Subject: Carrier box for 200 mm wafers

We run a fab on 200 mm wafers and need a lidded box that holds one open cassette of 25 wafers, together with the cassette itself. It keeps dust and knocks off the wafers in storage and on the way between tools. It stays in the plant and is never shipped. We need 20,000 sets a year.

The wafers are to SEMI M1 and the cassette slots to SEMI E1: 25 places at 6.35 mm, the first 25.4 mm from the H-bar end face, with slot bottoms 201 to 203.5 mm apart and 1.5 to 1.9 mm wide, flaring towards the mouth. The cassette is 203 mm long and stands on its H-bar end on our tools, wafers level. Two cassettes must also line up mouth to mouth for transfer. Neighbouring wafers must never touch.

Our shelf bays are 310 mm wide, 310 mm deep and 290 mm high. Without its cassette, the box should weigh no more than 1.2 kg. People carry it in gloved hands, and it must stay shut if someone lifts it full by the lid. Opening the box should take no more than 35 N at any one fastening. The cassette has to lift straight out, the inside of the lid must not touch the bench, and an empty box must not tip over while it is being opened.

Shut boxes get stacked. The bottom one must carry 40 kg, and a box set down 2 mm off should find its place. The joint may not gap by more than 0.5 mm, but air must be able to get in and out.

Rooms are at 15 to 30 °C. Everything is washed in deionised water at 50 °C, wiped with isopropanol and dried at 60 °C, and the lid must come off for this without tools. No metal may rub near the wafers.

The maker is a plastics moulder with a cleanroom. He runs one-cavity moulds and allows no release agent.

The designer's answer:

**What the box has to survive**

Twenty-five wafers at 53 g are 1.33 kg. With about 0.6 kg of cassette and 1 kg of box, a full set weighs about 3 kg, or 30 N. For a jerky lift by the lid I take three times that, 90 N, and let either the front fastenings or the rear ones carry all of it. For stacking I work to 50 kg (490 N), a quarter over the 40 kg asked.

**Wafers on edge, under a top lid**

The cassette could lie on its H-bar end behind a side door. The wafers would then face the door, and a knock could slide them out of their slots unless a sprung retainer held them. Standing upright, each wafer rests by its own weight on two 45 degree seats, so I choose that and a lid on top.

The cassette is 220 mm high and stands on a floor 8 mm above the bench. The rims meet at 193 mm, so the undersides of the cassette's top flanges stand 27 mm above the base's lip, which is room for gloved fingers. The whole box is 278 x 278 x 257 mm. Side handles under the rim, with 30 mm of hand room behind a 4 mm bar, would make it about 320 mm wide, too much for a 310 mm bay. The rim, standing about 12 mm proud of the side walls, serves as the grip.

**One plastic, 3 mm thick**

Polypropylene takes the water, the alcohol and 60 °C, and it can flex as a latch. Polycarbonate is stiffer, but strained snaps wiped with alcohol are likely to craze.

The two shells have about 328,000 mm² of wall: at 3 mm and 0.905 g/cm³ that is 0.89 kg, and flanges and ribs add 0.12 kg. A 4 mm wall would bring the total to 1.3 kg, over the limit.

**A lid that parks itself**

A loose lid needs a clean place to lie and fastenings on more than one side. I hinge it at the rear. Two 4 mm pintles on the base sit in pairs of sockets on the lid, with a 4.3 mm bore and a 3.4 mm mouth. The mouth snaps over the pintle and lets go under a firm pull, so the lid comes off for washing. It faces rearward, so an upward lift bears on closed plastic.

With 90 N on the hinges, each of four sockets carries 22.5 N, 3.3 mm from its cheek. That gives 22.5 x 3.3 / 6.28 mm³ = 12 MPa in the pintle, against a working limit of 18.

The lid swings back 212 degrees until its front lugs rest on the bench, its inside facing away. At its furthest reach the lid's centre is 280 mm behind the box's middle, which puts the empty box's centre of mass about 0.37 x 280 / 1.02 = 102 mm behind it. The standing rib ends at 101 mm, and heels that stopped under the floor would end at 106 mm, only 4 mm past that centre. So two heels under the hinges reach out to 112 mm and run up the rear wall as ribs, until the sloping wall overtakes them about 120 mm up.

**Latches without extra pieces**

Separate clips would need more moulds and hand fitting, and their pivots would hold wash water. Steel springs are ruled out by the metal rule. So two tabs, 40 mm wide and 2.5 mm thick, hang from the lid's skirt, each with a window that drops over a catch on the base. The tab's end flares 5 mm outward. It rides over the catch on closing and gives a finger a hold on opening, with 19 mm behind it to the base wall.

The catch reaches 3 mm out from the tab's inner face, so it covers the full thickness of the window's sill. The catch's underside rises outward at 15 degrees, to follow the sill as it tilts. A 45 N lift on one latch pushes the tab out with at most 45 x tan 15° = 12 N, against an estimated 25 N to free it.

**Keeping dust out and letting air through**

A gasket would seal against pressure changes and need cleaning behind. Instead the flat flanges lie on each other, with a skirt outside that reaches 5 mm below the joint and a lip inside that stands 4 mm above it. The lip also closes the way in from the latch windows. It is 3 mm thick at front and rear, but only about 1 mm at the sides, where it has to clear the lid's wall.

**Holding cassette and wafers still**

Six floor ramps run 23 mm outward at about 62 degrees, further than the walls let the cassette stray, and leave 1.5 mm of play beside the rails. Four end ribs leave the same lengthwise. Two ribs under the lid stop 1.5 mm above the top flanges. Two more stay 3 mm clear of the wafers, so they limit a hop without clamping.

**Carrying the stack**

Four corner lugs on the lid take the next box's bottom. They bear on some 60 mm² each, so 490 N on them alone gives about 2 MPa; four pips under the standing rib share the load. The side walls of the base step out 6 mm, which brings them to within 2 mm of the lid's walls, middle to middle; without the step the offset would be about 8 mm. The standing rib drops 5 mm between the lugs, and its ramped spurs gather it from 3 mm aside.

**Three moulds**

At 20,000 a year one cavity for each piece is enough, and injection moulding suits all three.

- The base needs no slides. It parts under the flange, and the pintles stand clear behind the flange, where steel reaches them from above and below. The heels lean outward by 0.6 degrees until they vanish in the rear wall, so they draw with it.
- The lid's windows are open upward through its flange, so steel from above forms the sills. Only the hinge sockets need slides.
- The cassette takes a slotted core and two end slides. It leans 0.5 degrees in the mould, which gives draft to the tooth flanks that must stay parallel to the H-bar face.

With no release agent, the shell walls have 2.5 degrees of draft. Both shells are gated in the middle, and the sprue stubs are drilled off. The standing rib keeps the base's gate mark off the bench. Nothing is bought in; the wafers are the customer's.

**Putting it together**

Trim the gates, drill off the stubs, wash and dry. Stand the base on the bench and lower the cassette between its ribs. Hold the lid upright, press its sockets onto the pintles, shut it until both tabs click, and bag the box.

**Check against the brief**

- Shelf bay: met, 278 x 278 x 257 mm.
- Mass without cassette: met, about 1.0 kg.
- Carrying in gloved hands: to be tested with a full box. The lid's skirt reaches 2 mm lower than the base's flange, so the fastenings may carry weight on every trip. If the grip is too shallow, the rim must grow.
- Slots: met as drawn, 25 at 6.35 mm with the first at 25.4 mm, 201.1 to 203.3 mm apart and 1.55 mm wide at the seats, flaring towards the mouth. Moulded slots aren't shown to comply: the lower limits are only 0.1 and 0.05 mm away, and 0.1% of shrinkage moves the span by 0.2 mm. The 4.8 mm tooth roots may sink or shift the pitch, so measure the first shots and correct the steel.
- H-bar end: length met at 203 mm, and wafers level as drawn. The 2.5 mm crossbar must be checked against the tool's nest before tooling.
- Transfer: met as drawn, 4 mm pins in 4.5 mm holes.
- Wafers not touching: to be tested. I estimate 4.9 mm of swing at the top against a 5.6 mm gap.
- Opening force: to be tested. The 25 N counts on the lid's front wall and rim giving way; with a rigid rim it would be near 90 N. Above 35 N, the rim beside the tabs must be made to give more. Strain may reach 2.5% locally, and a cracked tab means a new lid and could let a lifted box open, so the test must include repeated opening.
- Staying shut when lifted: to be tested. The sums above cover only the pintles and the catches' slope.
- Joint gap: met as drawn, 0.1 mm of play at the latches and 0.15 mm at the hinges. Warp is to be measured.
- Air in and out: met, there is no gasket.
- No rubbing metal: met, all three pieces are plastic.
- Cassette path and lid parking: met, 209 x 203 mm of cassette below its top flanges through a 247 x 227 mm opening, and the lid rests on its lugs. The lid needs about 270 mm of free space behind the box as it swings over.
- Lid removal without tools: to be tested. A straight pull may take 100 to 160 N; swinging the lid down past the bench's edge levers it off.
- Tipping: not met by the box alone, and to be tested. The margin is only about 10 mm as the lid swings over, and a rearward pull of 10 N x 10 / 188 = 0.5 N at the hinges would use it up, so the lid is laid back by hand. This stays open: either the heels must reach further back, or the buyer must agree to a hand-held lid, which is still to be asked of him. A thumb on the lid must take up the pull on the tabs, or that pull would tip an empty box forward. A raised arrow on the lid's flange, 8 mm wide and 4 mm long, points each thumb to the front wall above the tab.
- Stack of 40 kg: to be tested, with an eye on the rim's corners. Only boxes may be stacked, and only on a shut lid: 50 kg spread over the top could sink the ribs an estimated 2.7 mm towards the wafers.
- Finding its place from 2 mm off: met, 3 mm.
- Washing and drying: the material suits; drainage is to be tested.
- Static: this plastic gives no protection. Whether the wafers need a dissipative grade is still to be asked of the buyer.

design.py (build123d, millimetres) builds the pieces and their assembly, and ends with product, the parts list, where each made piece names the folder of its shop programs. Its other words: bodies: what moves as one, the first standing still; joins: how the copies of a body hold; joints: a tree, each at 0 in the pose drawn; after: joints that move first; holds_by: the pair that keeps a setting, or hand, or load; lifts_off: kept on by its weight, or free to be pulled out; stops: copies that meet at the end of a range; order: each copy with the way it comes from, and how far; show: about six seconds of the product at work; comes_out: pulls right out; prop: only held or worked on; limbs: a latch, tab or flap that bends as part of its piece; carries: the load of its use; yearly: how many are made in a year; spec: the ratings, loads, sizes and flows of such a product; turn: leaves its place by turning.

FILE: design.py
"""Carrier box for one cassette of 25 wafers of 200 mm: base, hinged lid with two latch tabs, and cassette."""
from math import asin, atan2, degrees, hypot, radians, sqrt, tan

from build123d import *


# Both shells
WALL, FLANGE, RIB = 3, 3, 1.8
DRAFT, RIB_DRAFT, LUG_DRAFT, SHUT_OFF_DRAFT = 2.5, 0.6, 1, 3
RIM_Z = 193  # the flanges meet here
CORNER_R, ROOT_R, RIB_ROOT_R = 12, 2, 0.5
GATE_D, GATE_PIP_D, GATE_PIP_H, DRILL_POINT = 6, 7, 2, 118

# Base; a pair of numbers is width and depth
BOTTOM, BOTTOM_Z, BOTTOM_CORNER_R, BOTTOM_EDGE_R = (225, 216), 5, 6, 1.5
STEP, STEP_Z = 6, 109  # the side walls step out at 45 degrees
SEAM, SEAM_Z = 0.2, 96
FLOOR_R = 1
DUST_LIP_H = 4
GUIDE_H, GUIDE_LEAD, GUIDE_LAND, GUIDE_PITCH, CASSETTE_PLAY = 47, 23, 3, 70, 1.5  # floor ribs
STACK_PLAY, STACK_LEAD, STACK_LAND, SPUR_PITCH = 0.6, 2.5, 1.5, 5  # spurs on the standing rib
HEEL_Y, HEEL_H, HEEL_W = 112, 140, 4.2  # the heels run up the rear wall until it overtakes them; widest at the top
FLOOR_Z, BASE_PARTING = BOTTOM_Z + WALL, RIM_Z - FLANGE

# Lid
CAP, TOP_Z, TOP_EDGE_R = (257, 241), 249.5, 6
SKIRT, SKIRT_Z, SKIRT_CORNER_R, SKIRT_EDGE_R = (278, 262), 188, 22, 2.5
SKIRT_WALL, RIM_PLAY = 2.5, 0.5
LUGS, LUG_LEG, LUG_WALL, LUG_H = (222, 214), 17, 2.5, 7.5
PIPS, PIP_D, PIP_H = (208, 146), 3, 2.5
DISH_D, DISH_FLOOR_D, DISH_DEPTH = 35, 32, 0.5  # round the gate
KEEPER_L, KEEPER_RUN = 100, 45  # ribs over the cassette's flanges
GUARD_L, GUARD_RUN, GUARD_SPAN, WAFER_PLAY = 170, 26, 50, 3  # ribs over the wafers

# Latches
LATCH_PITCH, TAB_W, TAB_CORNER_R, TAB_ROOT_R = 139, 40, 3, 1
FLARE, FLARE_Z, LIP_Z, TIP_Z = 5, 182, 175, 171
WINDOW_W, CATCH_W, CATCH_NOSE = 22, 20, 1
CATCH_GRIP, CATCH_SLOPE, LATCH_PLAY = 3, 15, 0.1
MARK_W, MARK_L, MARK_H = 8, 4, 0.6  # arrows for the thumbs
TAB_Y, SILL_Z = -SKIRT[1] / 2 + SKIRT_WALL, BASE_PARTING - LATCH_PLAY
LATCH_XS = (-LATCH_PITCH / 2, LATCH_PITCH / 2)

# Hinges
HINGE_PITCH, HINGE_W, HINGE_Y = 140, 24, 137
PINTLE_D, KNUCKLE_R, HINGE_PLAY, MOUTH = 4, 4.5, 0.3, 3.4
SOCKET_W, CHEEK_W, CHEEK_DROP = 6, 3, 22
HINGE_XS = (-HINGE_PITCH / 2, HINGE_PITCH / 2)

# Wafers (wafer 200, SEMI M1) and a cassette with standard slots (wafer slots 200, SEMI E1)
WAFER_D, WAFER_T, NOTCH = 200, 0.725, 1
SLOTS, SLOT_PITCH, FIRST_SLOT, SLOT_W = 25, 6.35, 25.4, 1.55
SLOT_SPAN, MOUTH_SPAN = 201.1, 203.3  # between the slot bottoms, at the shoulder and at the top
SHOULDER_Z, SHOULDER_ANGLE = 100, 12  # under the shoulder the sides turn in with the wafer
CASSETTE_W, CASSETTE_L, CASSETTE_H = 235, 203, 220
WAFER_Z, RAIL_SPAN, TOE_W = 112, 124, 14
TOOTH_H, TOOTH_TIP, TOOTH_DRAFT = 8, 2.6, 0.5
CASSETTE_WALL, CASSETTE_FLANGE, END_RECESS, END_DRAFT = 3, 4, 8, 1.5
BAR_T, WEB_H, PICKUP_Z = 2.5, 25, 204
OPENING_W, ARCH_W, OPENING_SPLAY = 160, 96, 6
DRAIN_SPAN, DRAIN_W = 166, 14
PIN_D, PIN_H, PIN_HOLE_D, PINS = 4, 3, 4.5, (225, 170)
SEAT = WAFER_Z - WAFER_D / sqrt(2)  # the wafers rest on the slopes z = SEAT + |x|
RAIL_H = SEAT + RAIL_SPAN / 2
SLOT_YS = [FIRST_SLOT - CASSETTE_L / 2 + k * SLOT_PITCH for k in range(SLOTS)]
STACK_Y = SLOT_YS[SLOTS // 2]


def lean(height, angle=DRAFT):
    return height * tan(radians(angle))


def both_sides(line):
    return [*line, *[(-x, z) for x, z in reversed(line)]]


def tub(*levels):
    """A solid through rounded rectangles (z, size, corner radius, growth a side)."""
    with BuildPart() as solid:
        for z, (width, depth), radius, grow in levels:
            with BuildSketch(Plane.XY.offset(z)):
                RectangleRounded(width + 2 * grow, depth + 2 * grow, radius)
        loft(ruled=True)
    return solid.part


def blade(profile, width, root_z, draft=RIB_DRAFT):
    """A (y, z) profile as a plate across x, which is widest at root_z and has draft both ways from there."""
    reach = profile.bounding_box().size.Y + 1
    root, tip = width / 2, width / 2 - lean(reach, draft)
    with BuildPart() as plate:
        extrude(Plane.YZ * profile, width, both=True)
        with BuildSketch(Plane.XZ):
            with Locations((0, root_z)):
                Polygon((root, 0), (tip, reach), (-tip, reach), (-root, 0), (-tip, -reach), (tip, -reach), align=None)
        extrude(amount=SKIRT[0], both=True, mode=Mode.INTERSECT)
    return plate.part


def rim(z0, z1, inset):
    """The skirt's outline, less inset, between two heights."""
    return tub(*[(z, SKIRT, SKIRT_CORNER_R - inset, -lean(z - SKIRT_Z) - inset) for z in (z0, z1)])


def base_form(inset=0, top_z=RIM_Z):
    """The tub's outside or, with inset, the room in it."""
    width, depth = BOTTOM
    step_z = STEP_Z + lean(inset, 45 / 2)
    middle, upper = (width, depth + 2 * SEAM), (width + 2 * STEP, depth + 2 * SEAM)
    seam = [] if inset else [(SEAM_Z, BOTTOM), (SEAM_Z + SEAM, middle)]
    levels = [(z, size, BOTTOM_CORNER_R) for z, size in [(BOTTOM_Z + inset, BOTTOM), *seam, (step_z, middle)]]
    levels += [(step_z + STEP, upper, CORNER_R), (top_z, upper, CORNER_R)]
    with BuildPart() as form:
        add(tub(*[(z, size, radius - inset, lean(z - BOTTOM_Z) - inset) for z, size, radius in levels]))
        fillet(form.edges().group_by(Axis.Z)[0], FLOOR_R if inset else BOTTOM_EDGE_R)
    return form.part


def lid_form(inset=0):
    """The cap's outside or, with inset, the room in it."""
    with BuildPart() as form:
        add(tub(*[(z, CAP, CORNER_R - inset, -lean(z - RIM_Z) - inset) for z in (RIM_Z, TOP_Z - inset)]))
        fillet(form.edges().group_by(Axis.Z)[-1], TOP_EDGE_R - inset)
        with Locations((0, 0, TOP_Z - inset - DISH_DEPTH / 2)):
            Cone(DISH_FLOOR_D / 2, DISH_D / 2, DISH_DEPTH, mode=Mode.SUBTRACT)
    return form.part


def tab_face(out):
    """The (y, z) line down a latch tab, so far out from its inner face."""
    drop = lean(SKIRT_WALL - out, degrees(atan2(FLARE, FLARE_Z - LIP_Z)) / 2)
    knees = ((SKIRT_Z, 0), (FLARE_Z - drop, 0), (LIP_Z - drop, FLARE), (TIP_Z, FLARE))
    return [(TAB_Y - out - flare + lean(z - SKIRT_Z), z) for z, flare in knees]


def latch_windows():
    """The windows are open upward through the flange, so their sills need no slides."""
    with BuildPart() as windows:
        with BuildSketch(Plane.XY.offset(SILL_Z)):
            with Locations([(x, TAB_Y + RIM_PLAY) for x in LATCH_XS]):
                Rectangle(WINDOW_W, 2 * WALL, align=(Align.CENTER, Align.MAX))
        extrude(amount=3 * FLANGE, taper=-SHUT_OFF_DRAFT)
    return windows.part


def catch_face():
    """The (y, z) line under a catch: it rises as the sill does on its way out, too little to let a pull on the lid cam it off."""
    return [(TAB_Y, BASE_PARTING), (TAB_Y - CATCH_GRIP, BASE_PARTING + lean(CATCH_GRIP, CATCH_SLOPE))]


def cheek_neck():
    """The (y, z) line on which a hinge cheek passes from the flange's edge under the lid's skirt."""
    edge_y, neck_z = SKIRT[1] / 2 - SKIRT_WALL - RIM_PLAY, SKIRT_Z - RIM_PLAY
    return [*[(edge_y - lean(z - SKIRT_Z), z) for z in (BASE_PARTING, neck_z)], (HINGE_Y - PINTLE_D, neck_z)]


def keyhole():
    """A socket's bore, with the narrow mouth and its lead-in, in (y, z)."""
    jaw = [(0, MOUTH / 2), (KNUCKLE_R / 2, MOUTH / 2), (KNUCKLE_R, PINTLE_D / 2 + HINGE_PLAY)]
    with BuildSketch() as hole:
        with Locations((HINGE_Y, SKIRT_Z)):
            Circle((PINTLE_D + HINGE_PLAY) / 2)
            Polygon(*[(y, -z) for y, z in jaw], *reversed(jaw), align=None)
    return hole.sketch


def gate_pip():
    """A low boss with the dimple that is left where the sprue is drilled away."""
    with BuildPart() as pip:
        with BuildSketch(Plane.XZ):
            Polygon((0, 0), (GATE_PIP_D / 2 + lean(GATE_PIP_H), 0), (GATE_PIP_D / 2, GATE_PIP_H),
                    (GATE_D / 2, GATE_PIP_H), (0, GATE_PIP_H - lean(GATE_D / 2, 90 - DRILL_POINT / 2)), align=None)
        revolve()
    return pip.part


def make_base():
    nest = [size - 2 * (LUG_WALL + STACK_PLAY) for size in LUGS]
    with BuildSketch() as catch:
        (nose_y, nose_z), back_y = catch_face()[1], TAB_Y + 2 * RIM_PLAY
        Polygon(*reversed(catch_face()), (back_y, BASE_PARTING), (back_y, RIM_Z), (nose_y, nose_z + CATCH_NOSE), align=None)
    with BuildSketch() as cheek:
        low, wall_y = SKIRT_Z - KNUCKLE_R, BOTTOM[1] / 2 + WALL
        Polygon((wall_y, BASE_PARTING), (wall_y, low - CHEEK_DROP), (HINGE_Y, low), *reversed(cheek_neck()), align=None)
        with Locations((HINGE_Y, SKIRT_Z)):
            Circle(KNUCKLE_R)
    with BuildSketch() as guide:
        reach = (BOTTOM[0] - RAIL_SPAN) / 2
        Polygon((0, 0), (reach, 0), (reach, GUIDE_H + GUIDE_LAND), (GUIDE_LEAD, GUIDE_H), (lean(GUIDE_LAND), GUIDE_LAND), align=None)
    back, heel_y = -STACK_LEAD - RIB / 2, HEEL_Y - nest[1] / 2
    with BuildSketch() as spur:
        Polygon((back, 0), (-STACK_LEAD, 0), (-lean(STACK_LAND), BOTTOM_Z - STACK_LAND), (0, BOTTOM_Z), (back, BOTTOM_Z), align=None)
    with BuildSketch() as heel:
        mid_y, mid_z = (BOTTOM[1] - WALL - nest[1]) / 2, BOTTOM_Z + WALL / 2  # within the wall and the floor
        Polygon((back, 0), (heel_y, 0), (heel_y + lean(HEEL_H, RIB_DRAFT), HEEL_H), (mid_y, mid_z), (back, mid_z), align=None)

    with BuildPart() as base:
        # Tub and flange
        add(base_form())
        add(rim(BASE_PARTING, RIM_Z, SKIRT_WALL + RIM_PLAY))
        fillet(base.faces().filter_by(Plane.XY).sort_by(Axis.Z)[1].inner_wires()[0].edges(), ROOT_R)
        # The wall runs on into the lid as a lip, which shuts the joint behind the latch windows
        add(base_form(0, RIM_Z + DUST_LIP_H) & lid_form(WALL + RIM_PLAY))
        # Catches, with a ramp above
        with Locations([(x, 0) for x in LATCH_XS]):
            add(blade(catch.sketch, CATCH_W, BASE_PARTING))
        # Pintles between cheeks
        with Locations([(x + side * HINGE_W / 2, 0) for x in HINGE_XS for side in (-1, 1)]):
            add(blade(cheek.sketch, CHEEK_W, SKIRT_Z))
        with Locations([(x, HINGE_Y, SKIRT_Z) for x in HINGE_XS]):
            Cylinder(PINTLE_D / 2, HINGE_W, rotation=(0, 90, 0))
        add(base_form(WALL, RIM_Z + DUST_LIP_H), mode=Mode.SUBTRACT)
        # The standing rib has ramped spurs that steer it into the lugs of the box below
        with BuildSketch():
            outline = RectangleRounded(*[size - 2 * STACK_LEAD for size in nest], LUG_WALL)
            offset(outline, -RIB, mode=Mode.SUBTRACT)
        extrude(amount=BOTTOM_Z + WALL / 2, taper=-DRAFT)
        for turn, (along, across) in zip((0, 90, 180, 270), 2 * (nest, nest[::-1])):
            with Locations([Rot(Z=turn) * Pos(side * (along / 2 - RIB - k * SPUR_PITCH), across / 2)
                            for side in (-1, 1) for k in (1, 2)]):
                add(blade(spur.sketch, RIB, BOTTOM_Z))
        # Heels under the hinges keep the empty box down as the lid swings over
        with Locations([(x, nest[1] / 2) for x in HINGE_XS]):
            add(blade(heel.sketch, HEEL_W, HEEL_H))
        with Locations((0, 0, BOTTOM_Z)):
            add(gate_pip(), rotation=(180, 0, 0))
        # Ramps gather the cassette's rails from wherever the walls let them come down; end ribs stop its toes
        with BuildPart():
            beside = [Pos(0, y) * Rot(Z=turn) * Pos(0, RAIL_SPAN / 2 + CASSETTE_WALL + CASSETTE_PLAY, FLOOR_Z)
                      for turn in (90, -90) for y in (-GUIDE_PITCH, 0, GUIDE_PITCH)]
            ends = [Rot(Z=turn) * Pos(side * (RAIL_SPAN + TOE_W) / 2, CASSETTE_L / 2 + CASSETTE_PLAY, FLOOR_Z)
                    for turn in (0, 180) for side in (-1, 1)]
            with Locations(beside + ends):
                add(blade(guide.sketch, RIB, 0))
            add(base_form(WALL / 2), mode=Mode.INTERSECT)
    return base.part


def make_lid():
    with BuildSketch() as tab_side:
        Polygon(*tab_face(SKIRT_WALL), *reversed(tab_face(0)), align=None)
    with BuildPart() as tab:
        add(blade(tab_side.sketch, TAB_W, SKIRT_Z))
        fillet(tab.edges().group_by(Axis.Z)[0].filter_by(Axis.Y), TAB_CORNER_R)
    with BuildSketch() as socket:
        skirt_y = (SKIRT[1] - SKIRT_WALL) / 2
        Polygon((skirt_y, SKIRT_Z), (HINGE_Y, SKIRT_Z), (HINGE_Y, SKIRT_Z + KNUCKLE_R), (skirt_y, RIM_Z), align=None)
        with Locations((HINGE_Y, SKIRT_Z)):
            Circle(KNUCKLE_R)
        add(keyhole(), mode=Mode.SUBTRACT)
    with BuildSketch() as keeper:
        Polygon(*both_sides([(KEEPER_L / 2, FLOOR_Z + CASSETTE_H + CASSETTE_PLAY),
                             (KEEPER_L / 2 + KEEPER_RUN, TOP_Z - WALL)]), align=None)
    with BuildSketch() as guard:
        guard_z = FLOOR_Z + WAFER_Z + sqrt((WAFER_D / 2 + WAFER_PLAY) ** 2 - ((GUARD_SPAN - RIB) / 2) ** 2)
        Polygon(*both_sides([(GUARD_L / 2, guard_z), (GUARD_L / 2 + GUARD_RUN, TOP_Z - WALL)]), align=None)

    with BuildPart() as lid:
        # Cap, flange and skirt
        add(rim(SKIRT_Z, RIM_Z + FLANGE, 0))
        fillet(lid.edges().group_by(Axis.Z)[-1], SKIRT_EDGE_R)
        add(lid_form())
        fillet(lid.faces().filter_by(Plane.XY).sort_by(Axis.Z)[1].inner_wires()[0].edges(), ROOT_R)
        add([lid_form(WALL), rim(SKIRT_Z, RIM_Z, SKIRT_WALL)], mode=Mode.SUBTRACT)
        # Stacking lugs: the next box's bottom rests on them, and its standing rib drops inside them
        with BuildSketch(Plane.XY.offset(TOP_Z)):
            RectangleRounded(*LUGS, LUG_WALL)
            RectangleRounded(*[size - 2 * LUG_WALL for size in LUGS], LUG_WALL / 2, mode=Mode.SUBTRACT)
            Rectangle(LUGS[0] - 2 * LUG_LEG, CAP[1], mode=Mode.SUBTRACT)
            Rectangle(CAP[0], LUGS[1] - 2 * LUG_LEG, mode=Mode.SUBTRACT)
        extrude(amount=LUG_H, taper=LUG_DRAFT)
        fillet(lid.edges(Select.LAST).group_by(Axis.Z)[0], RIB_ROOT_R)
        # Pips, on which that rib stands
        with Locations((0, 0, TOP_Z + PIP_H / 2)), GridLocations(*PIPS, 2, 2):
            Cone(PIP_D / 2, PIP_D / 2 - lean(PIP_H), PIP_H)
        with Locations((0, 0, TOP_Z - DISH_DEPTH)):
            add(gate_pip())
        # Latch tabs
        with Locations([(x, 0) for x in LATCH_XS]):
            add(tab.part)
        roots = lid.edges().filter_by(Axis.Y).filter_by_position(Axis.Y, TAB_Y - SKIRT_WALL, TAB_Y)
        fillet(roots.group_by(Axis.Z)[-1], TAB_ROOT_R)
        add(latch_windows(), mode=Mode.SUBTRACT)
        # Raised arrows point the thumbs to the front wall above the tabs
        with BuildSketch(Plane.XY.offset(RIM_Z + FLANGE)):
            with Locations([(x, TAB_Y + WALL / 2) for x in LATCH_XS]):
                Polygon((-MARK_W / 2, 0), (MARK_W / 2, 0), (0, MARK_L), align=None)
        extrude(amount=MARK_H, taper=DRAFT)
        # Sockets snap over the pintles; they open rearward, so lifting the shut box can't unhook them
        socket_x = (HINGE_W - CHEEK_W - SOCKET_W) / 2 - HINGE_PLAY
        with Locations([(x + side * socket_x, 0) for x in HINGE_XS for side in (-1, 1)]):
            add(blade(socket.sketch, SOCKET_W, SKIRT_Z))
        # Ribs keep the cassette down between its floor guides
        with GridLocations(PINS[0], 0, 2, 1):
            add(blade(keeper.sketch, RIB, TOP_Z - WALL))
        # Two more stand clear of the wafers and stop a hop before neighbours can touch
        with GridLocations(GUARD_SPAN, 0, 2, 1):
            add(blade(guard.sketch, RIB, TOP_Z - WALL))
    return lid.part


def slot_line():
    """The (x, z) line of the slot bottoms: from the rail up the 45 degree seat, over knee and shoulder to the mouth."""
    knee_z = (SEAT + SLOT_SPAN / 2 - lean(SHOULDER_Z, SHOULDER_ANGLE)) / (1 - lean(1, SHOULDER_ANGLE))
    return [(RAIL_SPAN / 2, RAIL_H), (knee_z - SEAT, knee_z), (SLOT_SPAN / 2, SHOULDER_Z), (MOUTH_SPAN / 2, CASSETTE_H)]


def tooth_section(x, z):
    """A tooth's (x, y) corners at a point of the slot line. Its rear flank, the wafer's shelf when the cassette stands on end,
    is parallel to the H-bar face; the front flank takes the draft of both, and the mould draws midway between them."""
    # The slot bottoms have the standard's width round the seated wafer, and widen from there to the mouth
    root, tip = (SLOT_PITCH - SLOT_W) / 2, TOOTH_TIP / 2
    rear = max(x - SLOT_SPAN / 2, 0) * (root - tip) / TOOTH_H
    front = lean(max(z - SHOULDER_Z, 0), 2 * TOOTH_DRAFT) - rear
    return [(x, front - root), (x, rear + root), (x - TOOTH_H, rear + tip), (x - TOOTH_H, front - tip)]


def between_ends(inset=0):
    """All that lies between the end walls' outer faces or, with inset, their inner ones."""
    end_y = CASSETTE_L / 2 - END_RECESS - inset
    with BuildPart() as wedge:
        with BuildSketch(Plane.YZ):
            Polygon(*both_sides([(end_y + lean(z - CASSETTE_H, END_DRAFT), z) for z in (0, CASSETTE_H + WEB_H)]), align=None)
        extrude(amount=CASSETTE_W, both=True)
    return wedge.part


def cassette_room():
    """The room between the slot bottoms and the end walls."""
    with BuildPart() as room:
        with BuildSketch(Plane.XZ):
            Polygon(*both_sides(slot_line()), align=None)
        extrude(amount=CASSETTE_L, both=True)
        add(between_ends(CASSETTE_WALL), mode=Mode.INTERSECT)
    return room.part


def end_openings():
    """Each end wall is set back, so that the side walls' ends and a crossbar stand proud: in front they are the H-bar
    that a tool's nest takes (SEMI E1), and at the rear the bar is a pickup flange. Under it is an arch, over it an opening."""
    top_z = CASSETTE_H + WEB_H
    recess = [(RAIL_SPAN / 2 - OPENING_SPLAY, 0), *slot_line(), (MOUTH_SPAN / 2 - OPENING_SPLAY, top_z)]
    arch = [(ARCH_W / 2 + OPENING_SPLAY, 0), (ARCH_W / 2, WAFER_Z - WEB_H / 2)]
    with BuildPart() as openings:
        for turn, bar_z, web in ((0, WAFER_Z, WEB_H / 2), (180, PICKUP_Z, CASSETTE_FLANGE)):
            end = Plane.XZ.rotated((0, 0, turn)).offset(CASSETTE_L / 2)
            with BuildPart():
                with BuildSketch(end):
                    Polygon(*both_sides(recess), align=None)
                    with Locations((0, bar_z)):
                        Rectangle(CASSETTE_W, BAR_T, mode=Mode.SUBTRACT)
                extrude(amount=-2 * END_RECESS, taper=END_DRAFT)
                add(between_ends(), mode=Mode.SUBTRACT)
            with BuildSketch(end) as outline:
                for line in (arch, [(OPENING_W / 2, bar_z + web), (OPENING_W / 2 + OPENING_SPLAY, top_z)]):
                    Polygon(*both_sides(line), align=None)
                fillet(outline.vertices(), CORNER_R)
            extrude(amount=-2 * END_RECESS, taper=DRAFT)
    return openings.part


def make_cassette():
    (rail_x, _), (knee_x, knee_z), (shoulder_x, _), (top_x, _) = slot_line()
    with BuildPart() as teeth:
        for x, z in slot_line():
            with BuildSketch(Plane.XY.offset(z)):
                Polygon(*tooth_section(x, z), align=None)
        loft(ruled=True)
        mirror(about=Plane.YZ)
    with BuildPart() as toes:
        inner, outer, toe_z = rail_x + CASSETTE_WALL / 2, rail_x + TOE_W, RAIL_H + TOE_W - CASSETTE_WALL / 2
        end_y, back_y, slim = CASSETTE_L / 2, CASSETTE_L / 2 - CASSETTE_WALL, lean(toe_z, END_DRAFT)
        with BuildSketch(Plane.XZ):
            Polygon((inner, 0), (outer - slim, 0), (outer, toe_z), (inner, RAIL_H), align=None)
        extrude(amount=CASSETTE_L, both=True)
        with BuildSketch(Plane.YZ):
            Polygon((back_y + slim, 0), (end_y, 0), (end_y, toe_z), (back_y, toe_z), align=None)
        extrude(amount=CASSETTE_W, mode=Mode.INTERSECT)
        mirror(about=Plane.YZ)
        mirror(about=Plane.XZ)

    with BuildPart() as cassette:
        # Rails, side walls, top flanges and end walls
        wall, flange_z = CASSETTE_WALL, CASSETTE_H - CASSETTE_FLANGE
        taper, drop = lean(RAIL_H, RIB_DRAFT), lean(wall, 45 / 2)
        with BuildSketch(Plane.XZ) as outline:
            Polygon(*both_sides([
                (rail_x, RAIL_H), (rail_x + taper, 0), (rail_x + wall - taper, 0), (rail_x + wall, RAIL_H - drop),
                (knee_x + wall, knee_z - drop), (shoulder_x + wall, SHOULDER_Z), (top_x + wall, flange_z),
                (CASSETTE_W / 2 - lean(CASSETTE_FLANGE, RIB_DRAFT), flange_z), (CASSETTE_W / 2, CASSETTE_H)]), align=None)
            corners = outline.vertices().group_by(Axis.Y)
            fillet(corners[1] + corners[3] + corners[5].sort_by(Axis.X)[1:3], ROOT_R)
        extrude(amount=CASSETTE_L / 2, both=True)
        add([cassette_room(), end_openings()], mode=Mode.SUBTRACT)
        # Toes across the rails' ends brace them, and meet the box's end ribs whatever the side play
        add(toes.part)
        # Drains in the slopes, bridged by the teeth
        with BuildSketch(Plane.XY.offset(RAIL_H)):
            with Locations((0, STACK_Y)), GridLocations(DRAIN_SPAN, 0, 2, 1):
                Rectangle(DRAIN_W, SLOTS * SLOT_PITCH)
        extrude(amount=knee_z - RAIL_H, taper=SHUT_OFF_DRAFT, mode=Mode.SUBTRACT)
        with Locations((0, STACK_Y)), GridLocations(0, SLOT_PITCH, 1, SLOTS + 1):
            add(teeth.part)
        # Two pins and two holes mate with a second cassette for transfer
        with Locations((PINS[0] / 2, 0, CASSETTE_H + PIN_H / 2)), GridLocations(0, PINS[1], 1, 2):
            Cone(PIN_D / 2, PIN_D / 2 - lean(PIN_H), PIN_H)
        with Locations((-PINS[0] / 2, 0, CASSETTE_H - CASSETTE_FLANGE / 2)), GridLocations(0, PINS[1], 1, 2):
            Cone(PIN_HOLE_D / 2 + lean(CASSETTE_FLANGE), PIN_HOLE_D / 2, CASSETTE_FLANGE, mode=Mode.SUBTRACT)
    return cassette.part


def make_wafer():
    with BuildPart() as wafer:
        with BuildSketch(Plane.XZ):
            Circle(WAFER_D / 2)
            with Locations((0, WAFER_D / 2)):
                RegularPolygon(NOTCH, 4, mode=Mode.SUBTRACT)
        extrude(amount=WAFER_T / 2, both=True)
    return wafer.part


if __name__ == "__main__":
    wafer = make_wafer()
    assembly = Compound(children=[
        Location() * make_base(),  # Base-1
        Location() * make_lid(),  # Lid-1
        Location((0, 0, FLOOR_Z)) * make_cassette(),  # Cassette-1
        *[Location((0, y, FLOOR_Z + WAFER_Z)) * wafer for y in SLOT_YS],  # Wafer
    ])

WAFERS = [f"Wafer-{k + 1}" for k in range(SLOTS)]
LATCHES = dict(zip(("left latch", "right latch"), LATCH_XS))
LATCH_SWING, LATCH_CENTRE, LIFT = 11.5, (TAB_Y + SKIRT_WALL, SILL_Z + 17), 200
FREED, RELAXED = dict.fromkeys(LATCHES, LATCH_SWING), dict.fromkeys(LATCHES, 0)
# The lid swings back until its front lugs rest on the bench
LUG_REACH = (TOP_Z + LUG_H - SKIRT_Z, HINGE_Y + LUGS[1] / 2)
LID_SWING = round(180 + degrees(asin(SKIRT_Z / hypot(*LUG_REACH)) - atan2(*LUG_REACH)), 1)

product = {
    "name": "200 mm wafer cassette carrier box",
    "yearly": 20000,
    "pieces": {
        "Base": {"folder": "base", "material": "PP", "finish": "#7ba0dc plastic"},
        "Lid": {"folder": "lid", "material": "PP", "finish": "#7ba0dc plastic"},
        "Cassette": {"folder": "cassette", "material": "PP", "finish": "#e8ebee plastic"},
        "Wafer": {"bought": "silicon wafer 200 x 0.725", "material": "silicon", "finish": "chrome", "grams": 53, "prop": True},
    },
    "bodies": {"base": ["Base-1"], "lid": ["Lid-1"], "cassette": ["Cassette-1", *WAFERS]},
    # The snap is that of the hinge sockets, which then turn freely on the pintles
    "joins": [["Lid-1", "Base-1", "snap"], *[[wafer, "Cassette-1", "rests"] for wafer in WAFERS]],
    # A pull of about 25 N frees a tab by bowing the lid's front wall and twisting its rim: the sill moves 3 mm and the tip 6.
    "limbs": [{"name": name, "of": "Lid-1", "at": [x, *LATCH_CENTRE], "axis": [-1, 0, 0], "range": [0, LATCH_SWING],
               "box": [[x - TAB_W / 2, TAB_Y - 2 * FLARE, TIP_Z - 1], [x + TAB_W / 2, TAB_Y + RIM_PLAY, RIM_Z + FLANGE]]}
              for name, x in LATCHES.items()],
    "joints": [
        # Off the bench the lid goes about 8 degrees further, where the rear walls meet and lever it off for washing
        {"name": "lid", "type": "hinge", "on": "base", "moves": "lid", "at": [0, HINGE_Y, SKIRT_Z], "axis": [-1, 0, 0],
         "range": [0, LID_SWING], "after": FREED, "holds_by": "hand"},
        # The floor ribs guide only the last of the way down; above them the hand does
        {"name": "lift", "type": "slide", "on": "base", "moves": "cassette", "at": [0, 0, FLOOR_Z], "axis": [0, 0, 1],
         "range": [0, LIFT], "after": {"lid": LID_SWING}, "comes_out": True, "lifts_off": True},
    ],
    "stops": [{"joint": "lid", "at": 0, "between": ["Lid-1", "Base-1"]},
              {"joint": "lift", "at": 0, "between": ["Cassette-1", "Base-1"]}],
    "order": [
        {"put": ["Base-1"]},
        {"put": ["Cassette-1"], "from": [0, 0, 1], "travel": LIFT},
        {"put": WAFERS, "from": [0, 0, 1], "travel": CASSETTE_H},
        {"put": ["Lid-1"], "turn": {"at": [0, HINGE_Y, SKIRT_Z], "axis": [-1, 0, 0], "angle": 90}, "from": [0, 0, 1], "travel": 60},
    ],
    "show": [
        {"move": FREED, "seconds": 0.5},
        {"move": {"lid": 3}, "seconds": 0.2},
        {"move": {"lid": 10, **RELAXED}, "seconds": 0.15},
        {"move": {"lid": LID_SWING}, "seconds": 1.3},
        {"move": {"lift": LIFT}, "seconds": 1.3},
        {"move": {"lift": 0}, "seconds": 1.2},
        {"move": {"lid": 5}, "seconds": 1.3},
        {"move": {"lid": 3, **FREED}, "seconds": 0.15},
        {"move": {"lid": 0}, "seconds": 0.15},
        {"move": RELAXED, "seconds": 0.2},
    ],
    "carries": [{"on": ["Lid-1"], "newtons": 490}],  # 50 kg stacked on the four lugs, and only when shut
    "spec": {"size": [278, 278, 257], "wafer": WAFER_D, "range_c": [15, 60],
             "mates": [["Cassette-1", "wafer slots 200"], ["Wafer-1", "wafer 200"]],
             "wetted": ["Base-1", "Lid-1", "Cassette-1"], "meets": ["DI water", "isopropanol"]},
}
